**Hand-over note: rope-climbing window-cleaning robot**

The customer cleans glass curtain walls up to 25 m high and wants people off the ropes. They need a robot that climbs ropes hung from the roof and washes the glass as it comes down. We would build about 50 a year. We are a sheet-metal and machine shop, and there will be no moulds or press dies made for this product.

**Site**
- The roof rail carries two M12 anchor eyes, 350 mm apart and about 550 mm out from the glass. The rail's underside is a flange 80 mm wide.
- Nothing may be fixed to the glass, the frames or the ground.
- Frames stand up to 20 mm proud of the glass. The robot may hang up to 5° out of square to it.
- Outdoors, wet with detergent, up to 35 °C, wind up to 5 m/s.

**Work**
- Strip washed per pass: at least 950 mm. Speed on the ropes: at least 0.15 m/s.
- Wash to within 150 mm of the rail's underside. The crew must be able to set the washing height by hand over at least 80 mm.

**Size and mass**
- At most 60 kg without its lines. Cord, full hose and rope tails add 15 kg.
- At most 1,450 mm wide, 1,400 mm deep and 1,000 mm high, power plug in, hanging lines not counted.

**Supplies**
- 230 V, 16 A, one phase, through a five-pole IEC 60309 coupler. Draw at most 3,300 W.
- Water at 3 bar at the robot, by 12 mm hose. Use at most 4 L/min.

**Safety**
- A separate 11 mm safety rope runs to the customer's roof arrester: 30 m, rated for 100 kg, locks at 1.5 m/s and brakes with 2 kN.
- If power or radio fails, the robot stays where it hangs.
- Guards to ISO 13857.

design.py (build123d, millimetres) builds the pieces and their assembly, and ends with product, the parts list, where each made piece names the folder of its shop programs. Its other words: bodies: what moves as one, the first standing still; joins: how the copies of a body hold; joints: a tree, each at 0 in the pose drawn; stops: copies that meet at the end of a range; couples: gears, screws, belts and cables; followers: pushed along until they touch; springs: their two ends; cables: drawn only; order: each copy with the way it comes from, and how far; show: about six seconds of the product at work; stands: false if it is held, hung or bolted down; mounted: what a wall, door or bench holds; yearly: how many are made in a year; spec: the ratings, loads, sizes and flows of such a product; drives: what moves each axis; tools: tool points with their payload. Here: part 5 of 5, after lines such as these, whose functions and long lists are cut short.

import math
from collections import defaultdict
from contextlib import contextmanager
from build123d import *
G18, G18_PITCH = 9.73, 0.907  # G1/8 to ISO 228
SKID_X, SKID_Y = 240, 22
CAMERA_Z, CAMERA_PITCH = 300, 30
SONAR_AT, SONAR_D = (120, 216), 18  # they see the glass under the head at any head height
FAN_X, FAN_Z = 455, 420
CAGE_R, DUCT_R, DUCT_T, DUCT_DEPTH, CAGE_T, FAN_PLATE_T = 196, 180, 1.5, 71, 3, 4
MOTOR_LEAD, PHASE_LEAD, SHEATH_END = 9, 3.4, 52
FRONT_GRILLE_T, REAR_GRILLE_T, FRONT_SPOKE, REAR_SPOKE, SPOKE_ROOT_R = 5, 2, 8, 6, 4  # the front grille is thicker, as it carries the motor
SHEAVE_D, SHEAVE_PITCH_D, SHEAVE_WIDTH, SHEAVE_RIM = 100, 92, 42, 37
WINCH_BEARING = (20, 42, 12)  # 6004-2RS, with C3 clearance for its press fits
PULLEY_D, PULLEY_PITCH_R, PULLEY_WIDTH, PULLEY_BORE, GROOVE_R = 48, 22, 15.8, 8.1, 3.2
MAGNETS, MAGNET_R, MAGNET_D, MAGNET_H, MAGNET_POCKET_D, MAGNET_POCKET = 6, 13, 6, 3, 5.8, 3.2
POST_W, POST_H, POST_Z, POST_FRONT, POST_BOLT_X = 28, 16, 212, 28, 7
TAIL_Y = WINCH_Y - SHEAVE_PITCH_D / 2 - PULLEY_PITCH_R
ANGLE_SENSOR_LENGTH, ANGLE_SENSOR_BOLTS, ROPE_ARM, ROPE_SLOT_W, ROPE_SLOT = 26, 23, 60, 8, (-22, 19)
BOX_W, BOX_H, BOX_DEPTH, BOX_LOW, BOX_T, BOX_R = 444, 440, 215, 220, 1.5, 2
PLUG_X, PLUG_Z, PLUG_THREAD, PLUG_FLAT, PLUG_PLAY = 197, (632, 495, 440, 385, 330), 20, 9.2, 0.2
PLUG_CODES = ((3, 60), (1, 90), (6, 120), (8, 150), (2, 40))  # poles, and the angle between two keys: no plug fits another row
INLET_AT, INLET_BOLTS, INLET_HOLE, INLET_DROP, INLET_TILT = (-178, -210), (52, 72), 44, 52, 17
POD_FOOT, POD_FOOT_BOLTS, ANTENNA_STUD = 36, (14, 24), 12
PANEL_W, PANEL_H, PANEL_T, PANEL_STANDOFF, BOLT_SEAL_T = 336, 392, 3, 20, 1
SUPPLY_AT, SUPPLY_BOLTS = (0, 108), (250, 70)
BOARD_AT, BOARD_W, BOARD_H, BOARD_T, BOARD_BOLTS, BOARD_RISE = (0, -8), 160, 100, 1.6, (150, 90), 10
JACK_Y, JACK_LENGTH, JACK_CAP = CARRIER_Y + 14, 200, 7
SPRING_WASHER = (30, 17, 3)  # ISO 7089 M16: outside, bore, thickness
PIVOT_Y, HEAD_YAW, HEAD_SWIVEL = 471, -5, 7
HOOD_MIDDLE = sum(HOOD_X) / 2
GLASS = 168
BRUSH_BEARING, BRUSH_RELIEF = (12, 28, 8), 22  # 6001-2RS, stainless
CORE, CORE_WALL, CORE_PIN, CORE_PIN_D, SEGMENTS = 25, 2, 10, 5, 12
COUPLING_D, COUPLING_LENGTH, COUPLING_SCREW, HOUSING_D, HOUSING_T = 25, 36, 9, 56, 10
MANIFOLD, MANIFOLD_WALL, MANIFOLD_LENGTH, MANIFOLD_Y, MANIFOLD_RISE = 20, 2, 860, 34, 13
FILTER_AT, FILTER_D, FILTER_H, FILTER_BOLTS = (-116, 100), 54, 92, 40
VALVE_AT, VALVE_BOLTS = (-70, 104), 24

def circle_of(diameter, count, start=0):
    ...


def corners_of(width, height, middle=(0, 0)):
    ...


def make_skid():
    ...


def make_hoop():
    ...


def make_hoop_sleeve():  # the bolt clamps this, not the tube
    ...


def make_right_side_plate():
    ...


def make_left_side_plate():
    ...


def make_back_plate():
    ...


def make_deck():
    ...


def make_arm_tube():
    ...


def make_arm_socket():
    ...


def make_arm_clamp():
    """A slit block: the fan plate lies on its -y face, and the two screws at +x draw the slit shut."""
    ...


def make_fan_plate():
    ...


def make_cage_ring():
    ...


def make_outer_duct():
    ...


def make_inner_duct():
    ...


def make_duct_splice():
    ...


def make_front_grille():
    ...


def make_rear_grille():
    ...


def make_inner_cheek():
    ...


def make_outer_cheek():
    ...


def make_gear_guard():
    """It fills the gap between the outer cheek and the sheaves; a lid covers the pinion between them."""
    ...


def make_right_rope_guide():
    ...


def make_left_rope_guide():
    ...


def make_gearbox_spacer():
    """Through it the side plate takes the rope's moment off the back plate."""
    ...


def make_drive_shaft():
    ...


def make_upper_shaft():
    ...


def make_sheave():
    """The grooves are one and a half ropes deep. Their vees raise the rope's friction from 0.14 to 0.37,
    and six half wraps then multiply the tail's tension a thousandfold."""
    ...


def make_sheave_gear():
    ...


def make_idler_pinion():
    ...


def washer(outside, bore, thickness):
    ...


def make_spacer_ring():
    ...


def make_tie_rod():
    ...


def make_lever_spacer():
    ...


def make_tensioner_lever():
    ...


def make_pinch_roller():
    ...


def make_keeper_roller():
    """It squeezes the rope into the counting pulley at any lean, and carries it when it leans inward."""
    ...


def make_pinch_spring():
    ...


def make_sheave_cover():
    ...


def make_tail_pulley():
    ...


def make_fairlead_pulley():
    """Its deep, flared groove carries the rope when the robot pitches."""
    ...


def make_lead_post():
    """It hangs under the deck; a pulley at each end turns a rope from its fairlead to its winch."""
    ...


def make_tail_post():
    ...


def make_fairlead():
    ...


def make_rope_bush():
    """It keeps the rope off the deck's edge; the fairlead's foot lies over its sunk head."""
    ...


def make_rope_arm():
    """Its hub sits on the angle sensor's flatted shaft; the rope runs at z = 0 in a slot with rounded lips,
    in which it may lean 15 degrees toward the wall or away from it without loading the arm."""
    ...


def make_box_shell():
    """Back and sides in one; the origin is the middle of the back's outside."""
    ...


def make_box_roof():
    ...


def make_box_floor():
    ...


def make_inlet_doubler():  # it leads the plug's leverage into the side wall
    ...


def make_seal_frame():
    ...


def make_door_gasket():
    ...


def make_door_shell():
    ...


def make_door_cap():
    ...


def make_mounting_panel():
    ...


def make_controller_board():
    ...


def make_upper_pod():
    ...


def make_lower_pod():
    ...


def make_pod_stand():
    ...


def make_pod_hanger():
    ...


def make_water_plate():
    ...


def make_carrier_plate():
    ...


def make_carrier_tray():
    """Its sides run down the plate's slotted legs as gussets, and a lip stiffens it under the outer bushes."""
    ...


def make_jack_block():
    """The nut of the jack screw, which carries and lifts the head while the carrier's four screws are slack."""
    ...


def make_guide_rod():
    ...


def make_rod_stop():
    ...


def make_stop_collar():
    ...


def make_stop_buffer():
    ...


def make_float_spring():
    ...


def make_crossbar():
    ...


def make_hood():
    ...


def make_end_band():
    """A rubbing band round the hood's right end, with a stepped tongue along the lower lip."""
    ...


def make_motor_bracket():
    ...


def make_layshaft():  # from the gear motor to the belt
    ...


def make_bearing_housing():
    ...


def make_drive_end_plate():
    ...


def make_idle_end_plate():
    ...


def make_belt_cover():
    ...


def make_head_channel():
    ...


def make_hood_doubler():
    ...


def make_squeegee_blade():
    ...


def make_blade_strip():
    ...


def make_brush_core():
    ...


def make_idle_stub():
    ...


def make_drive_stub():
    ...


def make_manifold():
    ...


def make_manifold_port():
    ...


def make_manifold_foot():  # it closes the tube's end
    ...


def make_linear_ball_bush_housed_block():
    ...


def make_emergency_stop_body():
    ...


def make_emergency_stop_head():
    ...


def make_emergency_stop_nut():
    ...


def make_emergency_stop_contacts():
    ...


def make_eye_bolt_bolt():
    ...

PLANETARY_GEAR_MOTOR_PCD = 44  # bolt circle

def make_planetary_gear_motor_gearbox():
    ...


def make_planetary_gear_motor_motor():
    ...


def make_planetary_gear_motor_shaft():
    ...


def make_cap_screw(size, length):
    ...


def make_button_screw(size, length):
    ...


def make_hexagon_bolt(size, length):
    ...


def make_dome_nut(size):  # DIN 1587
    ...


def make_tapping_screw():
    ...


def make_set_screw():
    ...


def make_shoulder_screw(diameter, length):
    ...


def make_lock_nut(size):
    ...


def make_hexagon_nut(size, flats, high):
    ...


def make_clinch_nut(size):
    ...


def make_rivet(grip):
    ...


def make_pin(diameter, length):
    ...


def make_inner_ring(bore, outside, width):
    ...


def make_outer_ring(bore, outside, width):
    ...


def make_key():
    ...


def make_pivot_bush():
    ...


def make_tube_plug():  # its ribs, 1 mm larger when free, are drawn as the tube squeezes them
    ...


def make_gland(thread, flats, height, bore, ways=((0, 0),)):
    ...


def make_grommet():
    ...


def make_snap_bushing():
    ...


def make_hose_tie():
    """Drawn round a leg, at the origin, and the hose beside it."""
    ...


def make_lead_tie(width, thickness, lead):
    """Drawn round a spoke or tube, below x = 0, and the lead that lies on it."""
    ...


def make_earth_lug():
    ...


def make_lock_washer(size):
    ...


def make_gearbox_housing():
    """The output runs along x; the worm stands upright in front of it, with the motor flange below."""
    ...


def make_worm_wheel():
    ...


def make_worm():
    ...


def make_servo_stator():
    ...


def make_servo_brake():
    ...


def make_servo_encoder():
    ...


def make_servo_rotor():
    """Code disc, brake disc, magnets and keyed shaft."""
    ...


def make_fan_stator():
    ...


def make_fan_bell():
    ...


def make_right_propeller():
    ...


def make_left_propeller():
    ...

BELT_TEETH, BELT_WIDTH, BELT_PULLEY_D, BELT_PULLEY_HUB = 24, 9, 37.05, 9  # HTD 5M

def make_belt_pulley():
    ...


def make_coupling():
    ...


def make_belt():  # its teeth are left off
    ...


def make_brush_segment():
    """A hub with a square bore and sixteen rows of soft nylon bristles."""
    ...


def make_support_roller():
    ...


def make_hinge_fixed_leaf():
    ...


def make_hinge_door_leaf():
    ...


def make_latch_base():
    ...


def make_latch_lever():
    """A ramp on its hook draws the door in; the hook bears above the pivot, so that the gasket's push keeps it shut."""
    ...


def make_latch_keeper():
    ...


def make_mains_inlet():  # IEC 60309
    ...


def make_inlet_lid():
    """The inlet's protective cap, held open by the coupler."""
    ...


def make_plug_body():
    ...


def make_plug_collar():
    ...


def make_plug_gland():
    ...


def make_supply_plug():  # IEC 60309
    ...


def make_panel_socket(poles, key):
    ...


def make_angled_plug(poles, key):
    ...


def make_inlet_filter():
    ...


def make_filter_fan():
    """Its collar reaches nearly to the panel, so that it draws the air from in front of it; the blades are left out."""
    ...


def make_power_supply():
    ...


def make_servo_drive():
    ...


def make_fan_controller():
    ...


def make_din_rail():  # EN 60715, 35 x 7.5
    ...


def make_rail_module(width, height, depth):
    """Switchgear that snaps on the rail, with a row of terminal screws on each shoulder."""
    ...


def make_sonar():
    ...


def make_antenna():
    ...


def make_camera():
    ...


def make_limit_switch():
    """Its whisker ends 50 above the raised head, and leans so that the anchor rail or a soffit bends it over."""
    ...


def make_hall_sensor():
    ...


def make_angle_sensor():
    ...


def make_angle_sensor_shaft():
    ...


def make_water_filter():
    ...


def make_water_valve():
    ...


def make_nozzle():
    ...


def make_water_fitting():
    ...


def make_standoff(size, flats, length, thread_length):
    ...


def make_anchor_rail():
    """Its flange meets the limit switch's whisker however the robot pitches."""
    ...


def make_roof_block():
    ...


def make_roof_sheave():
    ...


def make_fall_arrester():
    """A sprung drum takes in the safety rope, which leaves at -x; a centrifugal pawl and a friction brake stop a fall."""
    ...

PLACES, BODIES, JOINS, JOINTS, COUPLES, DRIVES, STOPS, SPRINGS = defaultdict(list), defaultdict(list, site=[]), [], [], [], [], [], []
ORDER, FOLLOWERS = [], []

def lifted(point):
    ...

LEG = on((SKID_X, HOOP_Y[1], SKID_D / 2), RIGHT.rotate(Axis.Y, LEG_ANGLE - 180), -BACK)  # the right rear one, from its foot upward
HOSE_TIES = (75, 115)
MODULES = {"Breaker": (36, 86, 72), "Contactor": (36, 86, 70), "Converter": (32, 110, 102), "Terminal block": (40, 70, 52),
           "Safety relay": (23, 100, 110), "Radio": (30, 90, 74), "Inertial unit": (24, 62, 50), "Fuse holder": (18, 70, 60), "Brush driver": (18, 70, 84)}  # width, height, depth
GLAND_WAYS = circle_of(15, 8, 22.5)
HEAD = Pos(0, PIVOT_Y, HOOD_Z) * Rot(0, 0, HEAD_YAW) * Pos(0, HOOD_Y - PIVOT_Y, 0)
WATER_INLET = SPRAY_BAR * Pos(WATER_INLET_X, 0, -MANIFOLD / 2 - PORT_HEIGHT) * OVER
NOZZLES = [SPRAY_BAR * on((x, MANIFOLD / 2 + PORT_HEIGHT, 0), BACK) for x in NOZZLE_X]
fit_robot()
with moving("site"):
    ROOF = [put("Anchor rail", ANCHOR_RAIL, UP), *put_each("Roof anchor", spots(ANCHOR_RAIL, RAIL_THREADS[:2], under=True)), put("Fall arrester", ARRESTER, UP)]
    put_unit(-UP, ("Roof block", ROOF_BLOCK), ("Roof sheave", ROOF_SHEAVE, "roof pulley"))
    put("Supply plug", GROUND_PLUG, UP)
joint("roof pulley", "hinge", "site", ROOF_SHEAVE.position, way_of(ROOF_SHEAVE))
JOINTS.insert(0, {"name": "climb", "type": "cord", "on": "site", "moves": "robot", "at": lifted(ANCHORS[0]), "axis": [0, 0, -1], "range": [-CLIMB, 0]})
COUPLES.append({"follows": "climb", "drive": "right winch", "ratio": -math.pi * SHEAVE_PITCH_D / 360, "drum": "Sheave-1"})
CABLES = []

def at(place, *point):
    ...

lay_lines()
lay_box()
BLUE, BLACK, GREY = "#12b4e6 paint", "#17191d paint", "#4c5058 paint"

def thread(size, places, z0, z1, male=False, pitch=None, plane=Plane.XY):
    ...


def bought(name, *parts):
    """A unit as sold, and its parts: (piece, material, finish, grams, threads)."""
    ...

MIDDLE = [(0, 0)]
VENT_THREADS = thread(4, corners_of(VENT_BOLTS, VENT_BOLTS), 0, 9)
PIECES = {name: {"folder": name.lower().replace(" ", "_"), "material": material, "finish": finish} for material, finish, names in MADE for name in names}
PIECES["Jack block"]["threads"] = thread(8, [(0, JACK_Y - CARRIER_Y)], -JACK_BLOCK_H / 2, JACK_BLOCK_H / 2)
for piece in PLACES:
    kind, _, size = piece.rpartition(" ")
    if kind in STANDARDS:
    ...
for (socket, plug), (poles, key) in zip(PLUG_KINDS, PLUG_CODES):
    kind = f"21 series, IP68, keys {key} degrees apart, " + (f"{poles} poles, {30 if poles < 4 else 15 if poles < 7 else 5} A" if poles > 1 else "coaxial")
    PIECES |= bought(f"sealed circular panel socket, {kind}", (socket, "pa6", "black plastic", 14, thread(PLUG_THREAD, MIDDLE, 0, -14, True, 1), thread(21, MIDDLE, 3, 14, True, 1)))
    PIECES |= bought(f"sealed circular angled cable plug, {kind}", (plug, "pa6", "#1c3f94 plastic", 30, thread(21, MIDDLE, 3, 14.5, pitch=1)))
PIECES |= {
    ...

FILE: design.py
    **bought("carbon propeller 340 x 140, clockwise", ("Right propeller", "carbon fibre and epoxy", "black plastic", 32)),
    **bought("carbon propeller 340 x 140, anticlockwise", ("Left propeller", "carbon fibre and epoxy", "black plastic", 32)),
    **bought("planetary gear motor 56 mm, 48 V 100 W, 15:1, 200 rpm, 3 N m, IP67, with shaft seal and cable gland",
             ("Brush gearbox", "painted steel", BLACK, 650, thread(5, circle_of(PLANETARY_GEAR_MOTOR_PCD, 4, 45), 0, -10)),
             ("Brush motor", "painted steel", BLACK, 1150), ("Brush motor shaft", "stainless steel", "steel", 35)),
    **bought("timing pulley HTD 5M, 24 teeth, 9 mm belt, bore 12",
             ("Belt pulley", "aluminium 6061", "aluminium", 46, thread(5, [(0, BELT_PULLEY_HUB / 2)], 6, 13.5, plane=Plane.YZ))),
    "Belt": {"bought": "timing belt round-tooth 5 mm, 9 wide, endless, 300 long, 60 teeth", "material": "rubber", "finish": "black rubber", "grams": 9, "flexible": True},
    **bought("roller brush segment 100 x 89.5, soft nylon bristles, 25 square bore", ("Brush segment", "nylon bristles on PP", "#30353b plastic", 85)),
    **bought("wheel 90 x 16, polyurethane tread on a nylon hub, plain bore 22", ("Support roller", "polyurethane on pa6", "dark grey plastic", 72)),
    **bought("rigid set-screw shaft coupling 25 x 36, bore 12, anodised",
             ("Coupling", "aluminium", "aluminium", 36, thread(5, circle_of(2 * COUPLING_SCREW, 2, 90), 6, COUPLING_D / 2, plane=Plane.YZ))),
    **bought("flat-fan nozzle G1/8, 110 degrees, 0.75 L/min at 3 bar", ("Nozzle", "stainless steel", "stainless steel", 10, thread(G18, MIDDLE, 0, -6, True, G18_PITCH))),

    **bought("push-in water connector G1/8 for 8 mm tube, 10 bar", ("Water fitting", "brass", "nickel", 16, thread(G18, MIDDLE, 0, -6, True, G18_PITCH))),
    **bought("water filter 100 um, 8 bar, push-in ports 12 and 8 mm", ("Water filter", "pp", "black plastic", 140, thread(4, circle_of(FILTER_BOLTS, 2, 90), 0, 8, plane=Plane.XZ))),
    **bought("water solenoid valve 2/2, normally closed, 24 V 5 W, push-in ports 8 mm",
             ("Water valve", "pa6", "grey plastic", 150, thread(4, circle_of(VALVE_BOLTS, 2, 90), 0, 8, plane=Plane.XZ))),
    **bought("enclosure hinge 50 x 42, zinc", ("Hinge fixed leaf", "zinc", BLACK, 34), ("Hinge door leaf", "zinc", BLACK, 26)),
    **bought("snap-over enclosure latch 88 x 28, glass-filled nylon", ("Latch base", "pa6-gf30", "black plastic", 4), ("Latch lever", "pa6-gf30", "black plastic", 15)),
    **bought("keeper for the enclosure latch", ("Latch keeper", "pa6-gf30", "black plastic", 3)),
    **bought("angled mains inlet IEC 60309, 16 A, five pins, IP67, with flange gasket and hinged cap",
             ("Mains inlet", "pa6", "#8d8d88 plastic", 190, thread(4, corners_of(*INLET_BOLTS), 0, -8)), ("Inlet lid", "pa6", "#b9825f plastic", 35)),
    **bought("mains cable coupler IEC 60309, 16 A, five sleeves, IP67, with cord grip",
             ("Plug body", "pa6", "#d81e32 plastic", 170), ("Plug collar", "pa6", "#a39a8c plastic", 35), ("Plug gland", "pa6", "black plastic", 20)),
    **bought("mains plug IEC 60309, 230 V 16 A, five pins, with cord grip", ("Supply plug", "pa6", "dark grey plastic", 140)),
    **bought("locknut M20 x 1 for a panel socket", ("Socket nut", "pa6", "black plastic", 2, thread(PLUG_THREAD, MIDDLE, 0, 5, pitch=1))),
    **bought("cable gland M12 x 1.5, nylon, IP68", ("Gland M12", "pa6", "black plastic", 4, thread(12, MIDDLE, 0, -8, True, 1.5))),
    **bought("gland locknut M12 x 1.5, nylon", ("Gland nut M12", "pa6", "black plastic", 1, thread(12, MIDDLE, 0, 5, pitch=1.5))),
    **bought("cable gland M25 x 1.5 with eight-way seal, nylon, IP68", ("Gland M25", "pa6", "black plastic", 18, thread(25, MIDDLE, 0, -8, True, 1.5))),
    **bought("gland locknut M25 x 1.5, nylon", ("Gland nut M25", "pa6", "black plastic", 3, thread(25, MIDDLE, 0, 5, pitch=1.5))),
    "Grommet": {"bought": "rubber grommet for a 14 mm hole, 14 x 10, 1.5 mm panel", "material": "rubber", "finish": "black rubber", "grams": 1, "flexible": True},
    **bought("nylon snap bushing for an 8 mm hole, 3 mm panel", ("Snap bushing", "pa6", "black plastic", 1)),
    **bought("cable tie 4.8 x 200, black nylon, 220 N", ("Hose tie", "pa66", "black plastic", 1)),
    **bought("cable tie 2.5 x 100, black nylon, 80 N", ("Lead tie", "pa66", "black plastic", 0.2)),
    **bought("cable tie 2.5 x 150, black nylon, 80 N", ("Manifold tie", "pa66", "black plastic", 0.3)),
    **bought("bare ring terminal 2.5 mm2, M4", ("Earth lug", "copper, tinned", "tin", 1.2)),
    **bought("spring lock washer M4, DIN 127 B, 4.1 x 7.6 x 0.9", ("Lock washer M4", "stainless steel", "stainless steel", 0.2)),
    **bought("spring lock washer M12, DIN 127 B, 12.2 x 21.1 x 2.5", ("Lock washer M12", "stainless steel", "stainless steel", 4)),
    **bought("fuse holder 2 pole for DIN rail, with 2 A time-lag ceramic fuses 5 x 20", ("Fuse holder", "pa6", "light grey plastic", 60)),
    **bought("mushroom stop switch, twist release, 2 NC, IP65",
             ("Stop button body", "pa6", "black plastic", 14, thread(22, MIDDLE, -13, -0.5, True, 1.5)), ("Stop button head", "pa6", "red plastic", 9),
             ("Stop button nut", "pa6", "grey plastic", 4, thread(22, MIDDLE, -BOX_T - 6, -BOX_T, pitch=1.5)), ("Stop button contacts", "pa6", "grey plastic", 28)),
    **bought("enclosed power supply 230 V to 48 V 3200 W, 67 A, with fan, 326 x 107 x 41", ("Power supply", "aluminium", "aluminium", 2300, thread(4, corners_of(*SUPPLY_BOLTS), 0, 6))),
    **bought("servo drive 48 V, 15 A, supply current limit 11 A, RS-485, with brake resistor", ("Servo drive", "aluminium", "dark grey paint", 320)),
    **bought("reversible brushless speed controller 48 V 40 A, supply current limit 18 A", ("Fan controller", "aluminium", "red anodised", 80)),
    **bought("DIN rail EN 60715 35 x 7.5 x 316", ("DIN rail", "zinc steel", "zinc steel", 105)),
    **bought("circuit breaker and mains switch 230 V 16 A, with 30 mA residual current trip", ("Breaker", "pa6", "light grey plastic", 190)),
    **bought("contactor 2 pole, 80 A at 48 V DC, coil 24 V", ("Contactor", "pa6", "light grey plastic", 230)),
    **bought("distribution terminal block 2 pole, 100 A, with fuse for each way", ("Terminal block", "pa6", "grey plastic", 110)),
    **bought("DIN rail power supply 230 V to 24 V 75 W, 3.2 A, double insulated", ("Converter", "pc", "light grey plastic", 300)),
    **bought("DC motor driver 48 V for DIN rail, current limit 5 A, with stall cut-out", ("Brush driver", "pa6", "green plastic", 90)),
    **bought("filter fan 24 V 7 W, 60 m3/h, for a 92 x 92 cut-out, with rain hood, IP55", ("Filter fan", "abs", "dark grey plastic", 250, VENT_THREADS)),
    **bought("inlet filter for a 92 x 92 cut-out, with rain hood, IP55", ("Inlet filter", "abs", "dark grey plastic", 100, VENT_THREADS)),
    **bought("safety relay 24 V, two channels", ("Safety relay", "pa6", "yellow plastic", 170)),
    **bought("radio control and video link module 24 V, RS-485 and powered Ethernet", ("Radio", "pa6", "dark grey plastic", 140)),
    **bought("inertial sensor unit 24 V, RS-485", ("Inertial unit", "pa6", "orange plastic", 60)),
    **bought("ultrasonic distance sensor M18, 24 V, 0.1 to 2 m",
             ("Sonar", "pbt", "black plastic", 30, thread(SONAR_D, MIDDLE, 0, -40, True, 1)), ("Sonar nut", "pbt", "black plastic", 2, thread(SONAR_D, MIDDLE, 0, 4, pitch=1))),
    **bought("stub antenna 2.4 GHz with stud M12 and coaxial lead", ("Antenna", "pbt", "black plastic", 22, thread(ANTENNA_STUD, MIDDLE, 0, -10, True, 1)),
             ("Antenna nut", "brass", "nickel", 4, thread(ANTENNA_STUD, MIDDLE, 0, 4, pitch=1))),
    **bought("camera 24 V, IP67, 42 x 42", ("Camera", "aluminium", BLACK, 90, thread(4, circle_of(CAMERA_PITCH, 2), 0, 8))),
    **bought("whisker limit switch 24 V, IP67", ("Limit switch", "pa6", "black plastic", 55)),
    **bought("Hall sensor M8 x 1, 5 V, two channels in quadrature", ("Hall sensor", "stainless steel", "stainless steel", 10, thread(8, MIDDLE, 0, -3.5, True, 1))),
    **bought("magnetic angle encoder 30 mm, 5 V, IP67, shaft 6",
             ("Angle sensor", "aluminium", BLACK, 40, thread(3, circle_of(ANGLE_SENSOR_BOLTS, 2, 90), 0, 7)), ("Angle sensor shaft", "stainless steel", "stainless steel", 8)),
}


def copies(piece, shape):
    return [place * shape for place in PLACES[piece]]


if __name__ == "__main__":
    assembly = Compound(children=[
        *copies("Back plate", make_back_plate()),  # Back plate
        *copies("Tail post", make_tail_post()),  # Tail post
        *copies("Tail pulley", make_tail_pulley()),  # Tail pulley
        *copies("Outer cheek", make_outer_cheek()),  # Outer cheek
        *copies("Spacer ring", make_spacer_ring()),  # Spacer ring
        *copies("Drive shaft", make_drive_shaft()),  # Drive shaft
        *copies("Upper shaft", make_upper_shaft()),  # Upper shaft
        *copies("Sheave gear", make_sheave_gear()),  # Sheave gear
        *copies("Idler pinion", make_idler_pinion()),  # Idler pinion
        *copies("Gear guard", make_gear_guard()),  # Gear guard
        *copies("Right rope guide", make_right_rope_guide()),  # Right rope guide
        *copies("Left rope guide", make_left_rope_guide()),  # Left rope guide
        *copies("Sheave", make_sheave()),  # Sheave
        *copies("Tie rod", make_tie_rod()),  # Tie rod
        *copies("Tensioner lever", make_tensioner_lever()),  # Tensioner lever
        *copies("Pinch roller", make_pinch_roller()),  # Pinch roller
        *copies("Lever spacer", make_lever_spacer()),  # Lever spacer
        *copies("Inner cheek", make_inner_cheek()),  # Inner cheek
        *copies("Pinch spring", make_pinch_spring()),  # Pinch spring
        *copies("Sheave cover", make_sheave_cover()),  # Sheave cover
        *copies("Gearbox spacer", make_gearbox_spacer()),  # Gearbox spacer
        *copies("Right side plate", make_right_side_plate()),  # Right side plate
        *copies("Arm socket", make_arm_socket()),  # Arm socket
        *copies("Left side plate", make_left_side_plate()),  # Left side plate
        *copies("Arm tube", make_arm_tube()),  # Arm tube
        *copies("Hoop", make_hoop()),  # Hoop
        *copies("Skid", make_skid()),  # Skid
        *copies("Hoop sleeve", make_hoop_sleeve()),  # Hoop sleeve
        *copies("Water plate", make_water_plate()),  # Water plate
        *copies("Deck", make_deck()),  # Deck
        *copies("Rope bush", make_rope_bush()),  # Rope bush
        *copies("Lead post", make_lead_post()),  # Lead post
        *copies("Fairlead", make_fairlead()),  # Fairlead
        *copies("Fairlead pulley", make_fairlead_pulley()),  # Fairlead pulley
        *copies("Keeper roller", make_keeper_roller()),  # Keeper roller
        *copies("Rope arm", make_rope_arm()),  # Rope arm
        *copies("Pod stand", make_pod_stand()),  # Pod stand
        *copies("Upper pod", make_upper_pod()),  # Upper pod
        *copies("Box shell", make_box_shell()),  # Box shell
        *copies("Box floor", make_box_floor()),  # Box floor
        *copies("Box roof", make_box_roof()),  # Box roof
        *copies("Inlet doubler", make_inlet_doubler()),  # Inlet doubler
        *copies("Seal frame", make_seal_frame()),  # Seal frame
        *copies("Pod hanger", make_pod_hanger()),  # Pod hanger
        *copies("Lower pod", make_lower_pod()),  # Lower pod
        *copies("Mounting panel", make_mounting_panel()),  # Mounting panel
        *copies("Controller board", make_controller_board()),  # Controller board
        *copies("Door shell", make_door_shell()),  # Door shell
        *copies("Door cap", make_door_cap()),  # Door cap
        *copies("Door gasket", make_door_gasket()),  # Door gasket
        *copies("Arm clamp", make_arm_clamp()),  # Arm clamp
        *copies("Outer duct", make_outer_duct()),  # Outer duct
        *copies("Inner duct", make_inner_duct()),  # Inner duct
        *copies("Fan plate", make_fan_plate()),  # Fan plate
        *copies("Cage ring", make_cage_ring()),  # Cage ring
        *copies("Duct splice", make_duct_splice()),  # Duct splice
        *copies("Front grille", make_front_grille()),  # Front grille
        *copies("Rear grille", make_rear_grille()),  # Rear grille
        *copies("Carrier plate", make_carrier_plate()),  # Carrier plate
        *copies("Carrier tray", make_carrier_tray()),  # Carrier tray
        *copies("Jack block", make_jack_block()),  # Jack block
        *copies("Stop collar", make_stop_collar()),  # Stop collar
        *copies("Stop buffer", make_stop_buffer()),  # Stop buffer
        *copies("Guide rod", make_guide_rod()),  # Guide rod
        *copies("Rod stop", make_rod_stop()),  # Rod stop
        *copies("Float spring", make_float_spring()),  # Float spring
        *copies("Crossbar", make_crossbar()),  # Crossbar
        *copies("Hood", make_hood()),  # Hood
        *copies("Hood doubler", make_hood_doubler()),  # Hood doubler
        *copies("End band", make_end_band()),  # End band
        *copies("Motor bracket", make_motor_bracket()),  # Motor bracket
        *copies("Layshaft", make_layshaft()),  # Layshaft
        *copies("Bearing housing", make_bearing_housing()),  # Bearing housing
        *copies("Head channel", make_head_channel()),  # Head channel
        *copies("Manifold", make_manifold()),  # Manifold
        *copies("Manifold foot", make_manifold_foot()),  # Manifold foot
        *copies("Manifold port", make_manifold_port()),  # Manifold port
        *copies("Squeegee blade", make_squeegee_blade()),  # Squeegee blade
        *copies("Blade strip", make_blade_strip()),  # Blade strip
        *copies("Drive end plate", make_drive_end_plate()),  # Drive end plate
        *copies("Brush core", make_brush_core()),  # Brush core
        *copies("Drive stub", make_drive_stub()),  # Drive stub
        *copies("Idle stub", make_idle_stub()),  # Idle stub
        *copies("Idle end plate", make_idle_end_plate()),  # Idle end plate
        *copies("Belt cover", make_belt_cover()),  # Belt cover
        *copies("Clinch nut M6", make_clinch_nut(6)),  # Clinch nut M6
        *copies("Camera", make_camera()),  # Camera
        *copies("Button screw M4x10", make_button_screw(4, 10)),  # Button screw M4x10
        *copies("Cap screw M5x16", make_cap_screw(5, 16)),  # Cap screw M5x16
        *copies("Shoulder screw 8x16", make_shoulder_screw(8, 16)),  # Shoulder screw 8x16
        *copies("Winch bearing outer ring", make_outer_ring(*WINCH_BEARING)),  # Winch bearing outer ring
        *copies("Winch bearing inner ring", make_inner_ring(*WINCH_BEARING)),  # Winch bearing inner ring
        *copies("Key", make_key()),  # Key
        *copies("Gearbox housing", make_gearbox_housing()),  # Gearbox housing
        *copies("Worm wheel", make_worm_wheel()),  # Worm wheel
        *copies("Worm", make_worm()),  # Worm
        *copies("Servo stator", make_servo_stator()),  # Servo stator
        *copies("Servo brake", make_servo_brake()),  # Servo brake
        *copies("Servo encoder", make_servo_encoder()),  # Servo encoder
        *copies("Servo rotor", make_servo_rotor()),  # Servo rotor
        *copies("Cap screw M6x20", make_cap_screw(6, 20)),  # Cap screw M6x20
        *copies("Shoulder screw 10x16", make_shoulder_screw(10, 16)),  # Shoulder screw 10x16
        *copies("Cap screw M5x20", make_cap_screw(5, 20)),  # Cap screw M5x20
        *copies("Shoulder screw 6x10", make_shoulder_screw(6, 10)),  # Shoulder screw 6x10
        *copies("Cap screw M6x16", make_cap_screw(6, 16)),  # Cap screw M6x16
        *copies("Button screw M5x10", make_button_screw(5, 10)),  # Button screw M5x10
        *copies("Button screw M6x12", make_button_screw(6, 12)),  # Button screw M6x12
        *copies("Button screw M6x16", make_button_screw(6, 16)),  # Button screw M6x16
        *copies("Cap screw M5x50", make_cap_screw(5, 50)),  # Cap screw M5x50
        *copies("Lock nut M5", make_lock_nut(5)),  # Lock nut M5
        *copies("Tube plug", make_tube_plug()),  # Tube plug
        *copies("Water filter", make_water_filter()),  # Water filter
        *copies("Button screw M4x12", make_button_screw(4, 12)),  # Button screw M4x12
        *copies("Water valve", make_water_valve()),  # Water valve
        *copies("Washer M6", washer(12, 6.4, 1.6)),  # Washer M6
        *copies("Cap screw M6x45", make_cap_screw(6, 45)),  # Cap screw M6x45
        *copies("Magnet", make_pin(MAGNET_D, MAGNET_H)),  # Magnet
        *copies("Lock nut M6", make_lock_nut(6)),  # Lock nut M6
        *copies("Hall sensor", make_hall_sensor()),  # Hall sensor
        *copies("Angle sensor", make_angle_sensor()),  # Angle sensor
        *copies("Angle sensor shaft", make_angle_sensor_shaft()),  # Angle sensor shaft
        *copies("Cap screw M3x10", make_cap_screw(3, 10)),  # Cap screw M3x10
        *copies("Sonar", make_sonar()),  # Sonar
        *copies("Sonar nut", make_hexagon_nut(SONAR_D, 24, 4)),  # Sonar nut
        *copies("Antenna", make_antenna()),  # Antenna
        *copies("Antenna nut", make_hexagon_nut(ANTENNA_STUD, 17, 4)),  # Antenna nut
        *copies("Gland M12", make_gland(12, 15, 22, 6.2)),  # Gland M12
        *copies("Gland nut M12", make_hexagon_nut(12, 17, 5)),  # Gland nut M12
        *copies("Tapping screw", make_tapping_screw()),  # Tapping screw
        *copies("Button screw M4x8", make_button_screw(4, 8)),  # Button screw M4x8
        *copies("Limit switch", make_limit_switch()),  # Limit switch
        *copies("Eye bolt", make_eye_bolt_bolt()),  # Eye bolt
        *copies("Lock washer M12", make_lock_washer(12)),  # Lock washer M12
        *copies("Nut M12", make_hexagon_nut(12, 18, 10.8)),  # Nut M12
        *copies("Earth lug", make_earth_lug()),  # Earth lug
        *copies("Lock washer M4", make_lock_washer(4)),  # Lock washer M4
        *copies("Lock nut M4", make_lock_nut(4)),  # Lock nut M4
        *copies("Panel socket", make_panel_socket(*PLUG_CODES[0])),  # Panel socket
        *copies("Coaxial socket", make_panel_socket(*PLUG_CODES[1])),  # Coaxial socket
        *copies("Six-pole socket", make_panel_socket(*PLUG_CODES[2])),  # Six-pole socket
        *copies("Eight-pole socket", make_panel_socket(*PLUG_CODES[3])),  # Eight-pole socket
        *copies("Two-pole socket", make_panel_socket(*PLUG_CODES[4])),  # Two-pole socket
        *copies("Filter fan", make_filter_fan()),  # Filter fan
        *copies("Inlet filter", make_inlet_filter()),  # Inlet filter
        *copies("Socket nut", make_hexagon_nut(20, 25, 5)),  # Socket nut
        *copies("Gland M25", make_gland(25, 29, 28, 4.4, GLAND_WAYS)),  # Gland M25
        *copies("Gland nut M25", make_hexagon_nut(25, 32, 5)),  # Gland nut M25
        *copies("Mains inlet", make_mains_inlet()),  # Mains inlet
        *copies("Inlet lid", make_inlet_lid()),  # Inlet lid
        *copies("Cap screw M4x12", make_cap_screw(4, 12)),  # Cap screw M4x12
        *copies("Stop button body", make_emergency_stop_body()),  # Stop button body
        *copies("Stop button head", make_emergency_stop_head()),  # Stop button head
        *copies("Stop button nut", make_emergency_stop_nut()),  # Stop button nut
        *copies("Stop button contacts", make_emergency_stop_contacts()),  # Stop button contacts
        *copies("Bolt seal", washer(11, 6, BOLT_SEAL_T)),  # Bolt seal
        *copies("Panel standoff", make_standoff(6, 10, PANEL_STANDOFF, 10)),  # Panel standoff
        *copies("Clinch nut M4", make_clinch_nut(4)),  # Clinch nut M4
        *copies("Power supply", make_power_supply()),  # Power supply
        *copies("Servo drive", make_servo_drive()),  # Servo drive
        *copies("Fan controller", make_fan_controller()),  # Fan controller
        *copies("Standoff", make_standoff(3, 5.5, BOARD_RISE, 6)),  # Standoff
        *copies("Button screw M3x6", make_button_screw(3, 6)),  # Button screw M3x6
        *copies("DIN rail", make_din_rail()),  # DIN rail
        *copies("Button screw M4x16", make_button_screw(4, 16)),  # Button screw M4x16
        *copies("Breaker", make_rail_module(*MODULES["Breaker"])),  # Breaker
        *copies("Contactor", make_rail_module(*MODULES["Contactor"])),  # Contactor
        *copies("Terminal block", make_rail_module(*MODULES["Terminal block"])),  # Terminal block
        *copies("Converter", make_rail_module(*MODULES["Converter"])),  # Converter
        *copies("Safety relay", make_rail_module(*MODULES["Safety relay"])),  # Safety relay
        *copies("Radio", make_rail_module(*MODULES["Radio"])),  # Radio
        *copies("Inertial unit", make_rail_module(*MODULES["Inertial unit"])),  # Inertial unit
        *copies("Fuse holder", make_rail_module(*MODULES["Fuse holder"])),  # Fuse holder
        *copies("Brush driver", make_rail_module(*MODULES["Brush driver"])),  # Brush driver
        *copies("Latch keeper", make_latch_keeper()),  # Latch keeper
        *copies("Rivet 4x3", make_rivet(3)),  # Rivet 4x3
        *copies("Hinge fixed leaf", make_hinge_fixed_leaf()),  # Hinge fixed leaf
        *copies("Hinge door leaf", make_hinge_door_leaf()),  # Hinge door leaf
        *copies("Rivet 4x4.5", make_rivet(4.5)),  # Rivet 4x4.5
        *copies("Latch base", make_latch_base()),  # Latch base
        *copies("Latch lever", make_latch_lever()),  # Latch lever
        *copies("Angled plug", make_angled_plug(*PLUG_CODES[0])),  # Angled plug
        *copies("Coaxial plug", make_angled_plug(*PLUG_CODES[1])),  # Coaxial plug
        *copies("Six-pole plug", make_angled_plug(*PLUG_CODES[2])),  # Six-pole plug
        *copies("Eight-pole plug", make_angled_plug(*PLUG_CODES[3])),  # Eight-pole plug
        *copies("Two-pole plug", make_angled_plug(*PLUG_CODES[4])),  # Two-pole plug
        *copies("Grommet", make_grommet()),  # Grommet
        *copies("Snap bushing", make_snap_bushing()),  # Snap bushing
        *copies("Fan stator", make_fan_stator()),  # Fan stator
        *copies("Fan bell", make_fan_bell()),  # Fan bell
        *copies("Right propeller", make_right_propeller()),  # Right propeller
        *copies("Cap screw M3x14", make_cap_screw(3, 14)),  # Cap screw M3x14
        *copies("Lead tie", make_lead_tie(FRONT_SPOKE, FRONT_GRILLE_T, MOTOR_LEAD)),  # Lead tie
        *copies("Button screw M3x5", make_button_screw(3, 5)),  # Button screw M3x5
        *copies("Button screw M5x40", make_button_screw(5, 40)),  # Button screw M5x40
        *copies("Left propeller", make_left_propeller()),  # Left propeller
        *copies("Ball bush", make_linear_ball_bush_housed_block()),  # Ball bush
        *copies("Washer M16", washer(*SPRING_WASHER)),  # Washer M16
        *copies("Hexagon bolt M8x200", make_hexagon_bolt(8, JACK_LENGTH)),  # Hexagon bolt M8x200
        *copies("Dome nut M8", make_dome_nut(8)),  # Dome nut M8
        *copies("Cap screw M4x35", make_cap_screw(4, 35)),  # Cap screw M4x35
        *copies("Cap screw M5x12", make_cap_screw(5, 12)),  # Cap screw M5x12
        *copies("Cap screw M8x16", make_cap_screw(8, 16)),  # Cap screw M8x16
        *copies("Set screw", make_set_screw()),  # Set screw
        *copies("Cap screw M8x20", make_cap_screw(8, 20)),  # Cap screw M8x20
        *copies("Pivot bush", make_pivot_bush()),  # Pivot bush
        *copies("Nozzle", make_nozzle()),  # Nozzle
        *copies("Button screw M4x6", make_button_screw(4, 6)),  # Button screw M4x6
        *copies("Water fitting", make_water_fitting()),  # Water fitting
        *copies("Brush bearing outer ring", make_outer_ring(*BRUSH_BEARING)),  # Brush bearing outer ring
        *copies("Brush bearing inner ring", make_inner_ring(*BRUSH_BEARING)),  # Brush bearing inner ring
        *copies("Support roller", make_support_roller()),  # Support roller
        *copies("Brush gearbox", make_planetary_gear_motor_gearbox()),  # Brush gearbox
        *copies("Brush motor", make_planetary_gear_motor_motor()),  # Brush motor
        *copies("Brush motor shaft", make_planetary_gear_motor_shaft()),  # Brush motor shaft
        *copies("Coupling", make_coupling()),  # Coupling
        *copies("Manifold tie", make_lead_tie(MANIFOLD, MANIFOLD, 6)),  # Manifold tie
        *copies("Button screw M5x12", make_button_screw(5, 12)),  # Button screw M5x12
        *copies("Spring pin", make_pin(CORE_PIN_D, 36)),  # Spring pin
        *copies("Brush segment", make_brush_segment()),  # Brush segment
        *copies("Belt pulley", make_belt_pulley()),  # Belt pulley
        *copies("Belt", make_belt()),  # Belt
        *copies("Cap screw M4x16", make_cap_screw(4, 16)),  # Cap screw M4x16
        *copies("Shoulder screw 10x40", make_shoulder_screw(10, 40)),  # Shoulder screw 10x40
        *copies("Washer M8", washer(16, 8.4, 1.6)),  # Washer M8
        *copies("Lock nut M8", make_lock_nut(8)),  # Lock nut M8
        *copies("Hose tie", make_hose_tie()),  # Hose tie
        *copies("Plug body", make_plug_body()),  # Plug body
        *copies("Plug collar", make_plug_collar()),  # Plug collar
        *copies("Plug gland", make_plug_gland()),  # Plug gland
        *copies("Roof anchor", make_eye_bolt_bolt()),  # Roof anchor
        *copies("Anchor rail", make_anchor_rail()),  # Anchor rail
        *copies("Roof block", make_roof_block()),  # Roof block
        *copies("Roof sheave", make_roof_sheave()),  # Roof sheave
        *copies("Fall arrester", make_fall_arrester()),  # Fall arrester
        *copies("Supply plug", make_supply_plug()),  # Supply plug
    ])

TURN = 360 * 400 / (math.pi * SHEAVE_PITCH_D)  # the winches' turn for 400 mm of rope

product = {
    "name": "Rope-climbing facade cleaning robot",
    "yearly": 50,
    "pieces": PIECES,
    "bodies": dict(BODIES),
    "joins": JOINS,
    "joints": JOINTS,
    "stops": STOPS,
    "couples": COUPLES,
    "followers": FOLLOWERS,
    "springs": SPRINGS,
    "drives": DRIVES,
    "tools": [{"on": "Skid-2", "at": lifted((-SKID_X, -160, 0)), "payload_kg": 6.5},  # 15 kg of hanging lines: the cord,
              {"on": "Hoop-2", "at": lifted(at(LEG, 0, 0, HOSE_TIES[0])), "payload_kg": 6.5},  # the full hose
              {"on": "Tail post-1", "at": lifted((0, TAIL_Y + PULLEY_PITCH_R, POST_Z)), "payload_kg": 2},  # and the ropes' tails
              {"on": "Hood-1", "at": lifted((HEAD * Pos(HOOD_MIDDLE, GLASS, 0)).position), "payload_kg": 0}],
    # Rails: 230 V 16 A from the ground by cord, coupler, inlet and breaker to the supply; the red coupler has five poles, of which one phase is used.
    #   Earth goes from the inlet to a stud on the panel, and from there to the supply and to studs on the box and on the door.
    #   48 V 67 A from the supply (16 mm2), through two contactors in series and the block, which has a fuse for each drive (2 x 2.5 mm2).
    #   Each drive limits what it takes from this rail: fans 2 x 18 A, winches 2 x 11 A, brush 5 A, together 63 A.
    #   24 V 3.2 A from the converter, which has its own 2 A fuses on the mains, so that no fault on 48 V stops controller or radio; 5 V 1 A from the board's own converter.
    # Heat: up to 240 W are lost in the box. The filter fan (24 V 0.3 A, from the converter) draws 60 m3/h through it, which warm by 12 K.
    # Winch servos (10 A, 14 A peak a phase): a 15 A servo drive each, by the six-pole plugs (4 x 1.5 + 2 x 0.5 mm2); their encoders by the eight-pole plugs.
    # Servo brakes (24 V 0.3 A): a board output each, by two cores of the motor cable; they close without power.
    # Fan motors (17 A, 30 A peak a phase): a 40 A controller each, by the top plugs (3 x 2.5 mm2); the board gives the pulses.
    # Brush motor (48 V 2.1 A, 4.2 A peak): its own driver, which the board switches and which cuts out on a stall, by the left two-pole plug.
    # Water valve (24 V 0.2 A): a board output with its own fuse, by the right two-pole plug.
    # Antennas: to the radio, the upper two by the coaxial plugs, the lower one through the floor. Without the link the winches stop and brake.
    # Sonars, rope counters, rope angle encoders and the top limit switch: board inputs, through the eight-way gland; the camera goes that way to the radio,
    #   which feeds it. A rope that leans 45 degrees ends the climb too.
    # Servo drives, radio and inertial unit share the board's RS-485 bus.
    # Stop button: two channels to the safety relay, which drops both contactors and the 24 V of the board's outputs.
    "cables": CABLES,
    "order": ORDER,
    "show": [
        {"move": {"left winch": TURN, "right winch": TURN, "left rope arm": 12, "right rope arm": 12, "left fan": 720, "right fan": -720}, "seconds": 2},
        {"move": {"left fan": -360, "right fan": 360, "head float": 30, "head swivel": -HEAD_YAW, "brush": 360}, "seconds": 1},
        {"move": {"left winch": 0, "right winch": 0, "left rope arm": 0, "right rope arm": 0, "left fan": -3960, "right fan": 3960, "brush": 2520}, "seconds": 2.5, "steady": True},
        {"move": {"left fan": -2880, "right fan": 2880, "head float": 0, "head swivel": 0}, "seconds": 1},
    ],
    "stands": False,
    "mounted": ROOF,
    "spec": {
        "grams": 45500 + sum(PIECES[copy.rpartition("-")[0]]["grams"] for copy in BODIES["site"]),
        "size": [2 * (FAN_X + CAGE_R), None, None],
        "volts": 230, "watts": 3300,
        "loads": [{"on": "Eye bolt-1", "newtons": 2000, "way": [0, 0, 1]}],  # the arrester's braking force
        "flows": [{"of": "water", "bar": 3, "in": lifted(at(WATER_INLET, 0, 0, 18)), "out": lifted(at(nozzle, 0, 0, 7)), "bore": 4} for nozzle in NOZZLES],
    },
}
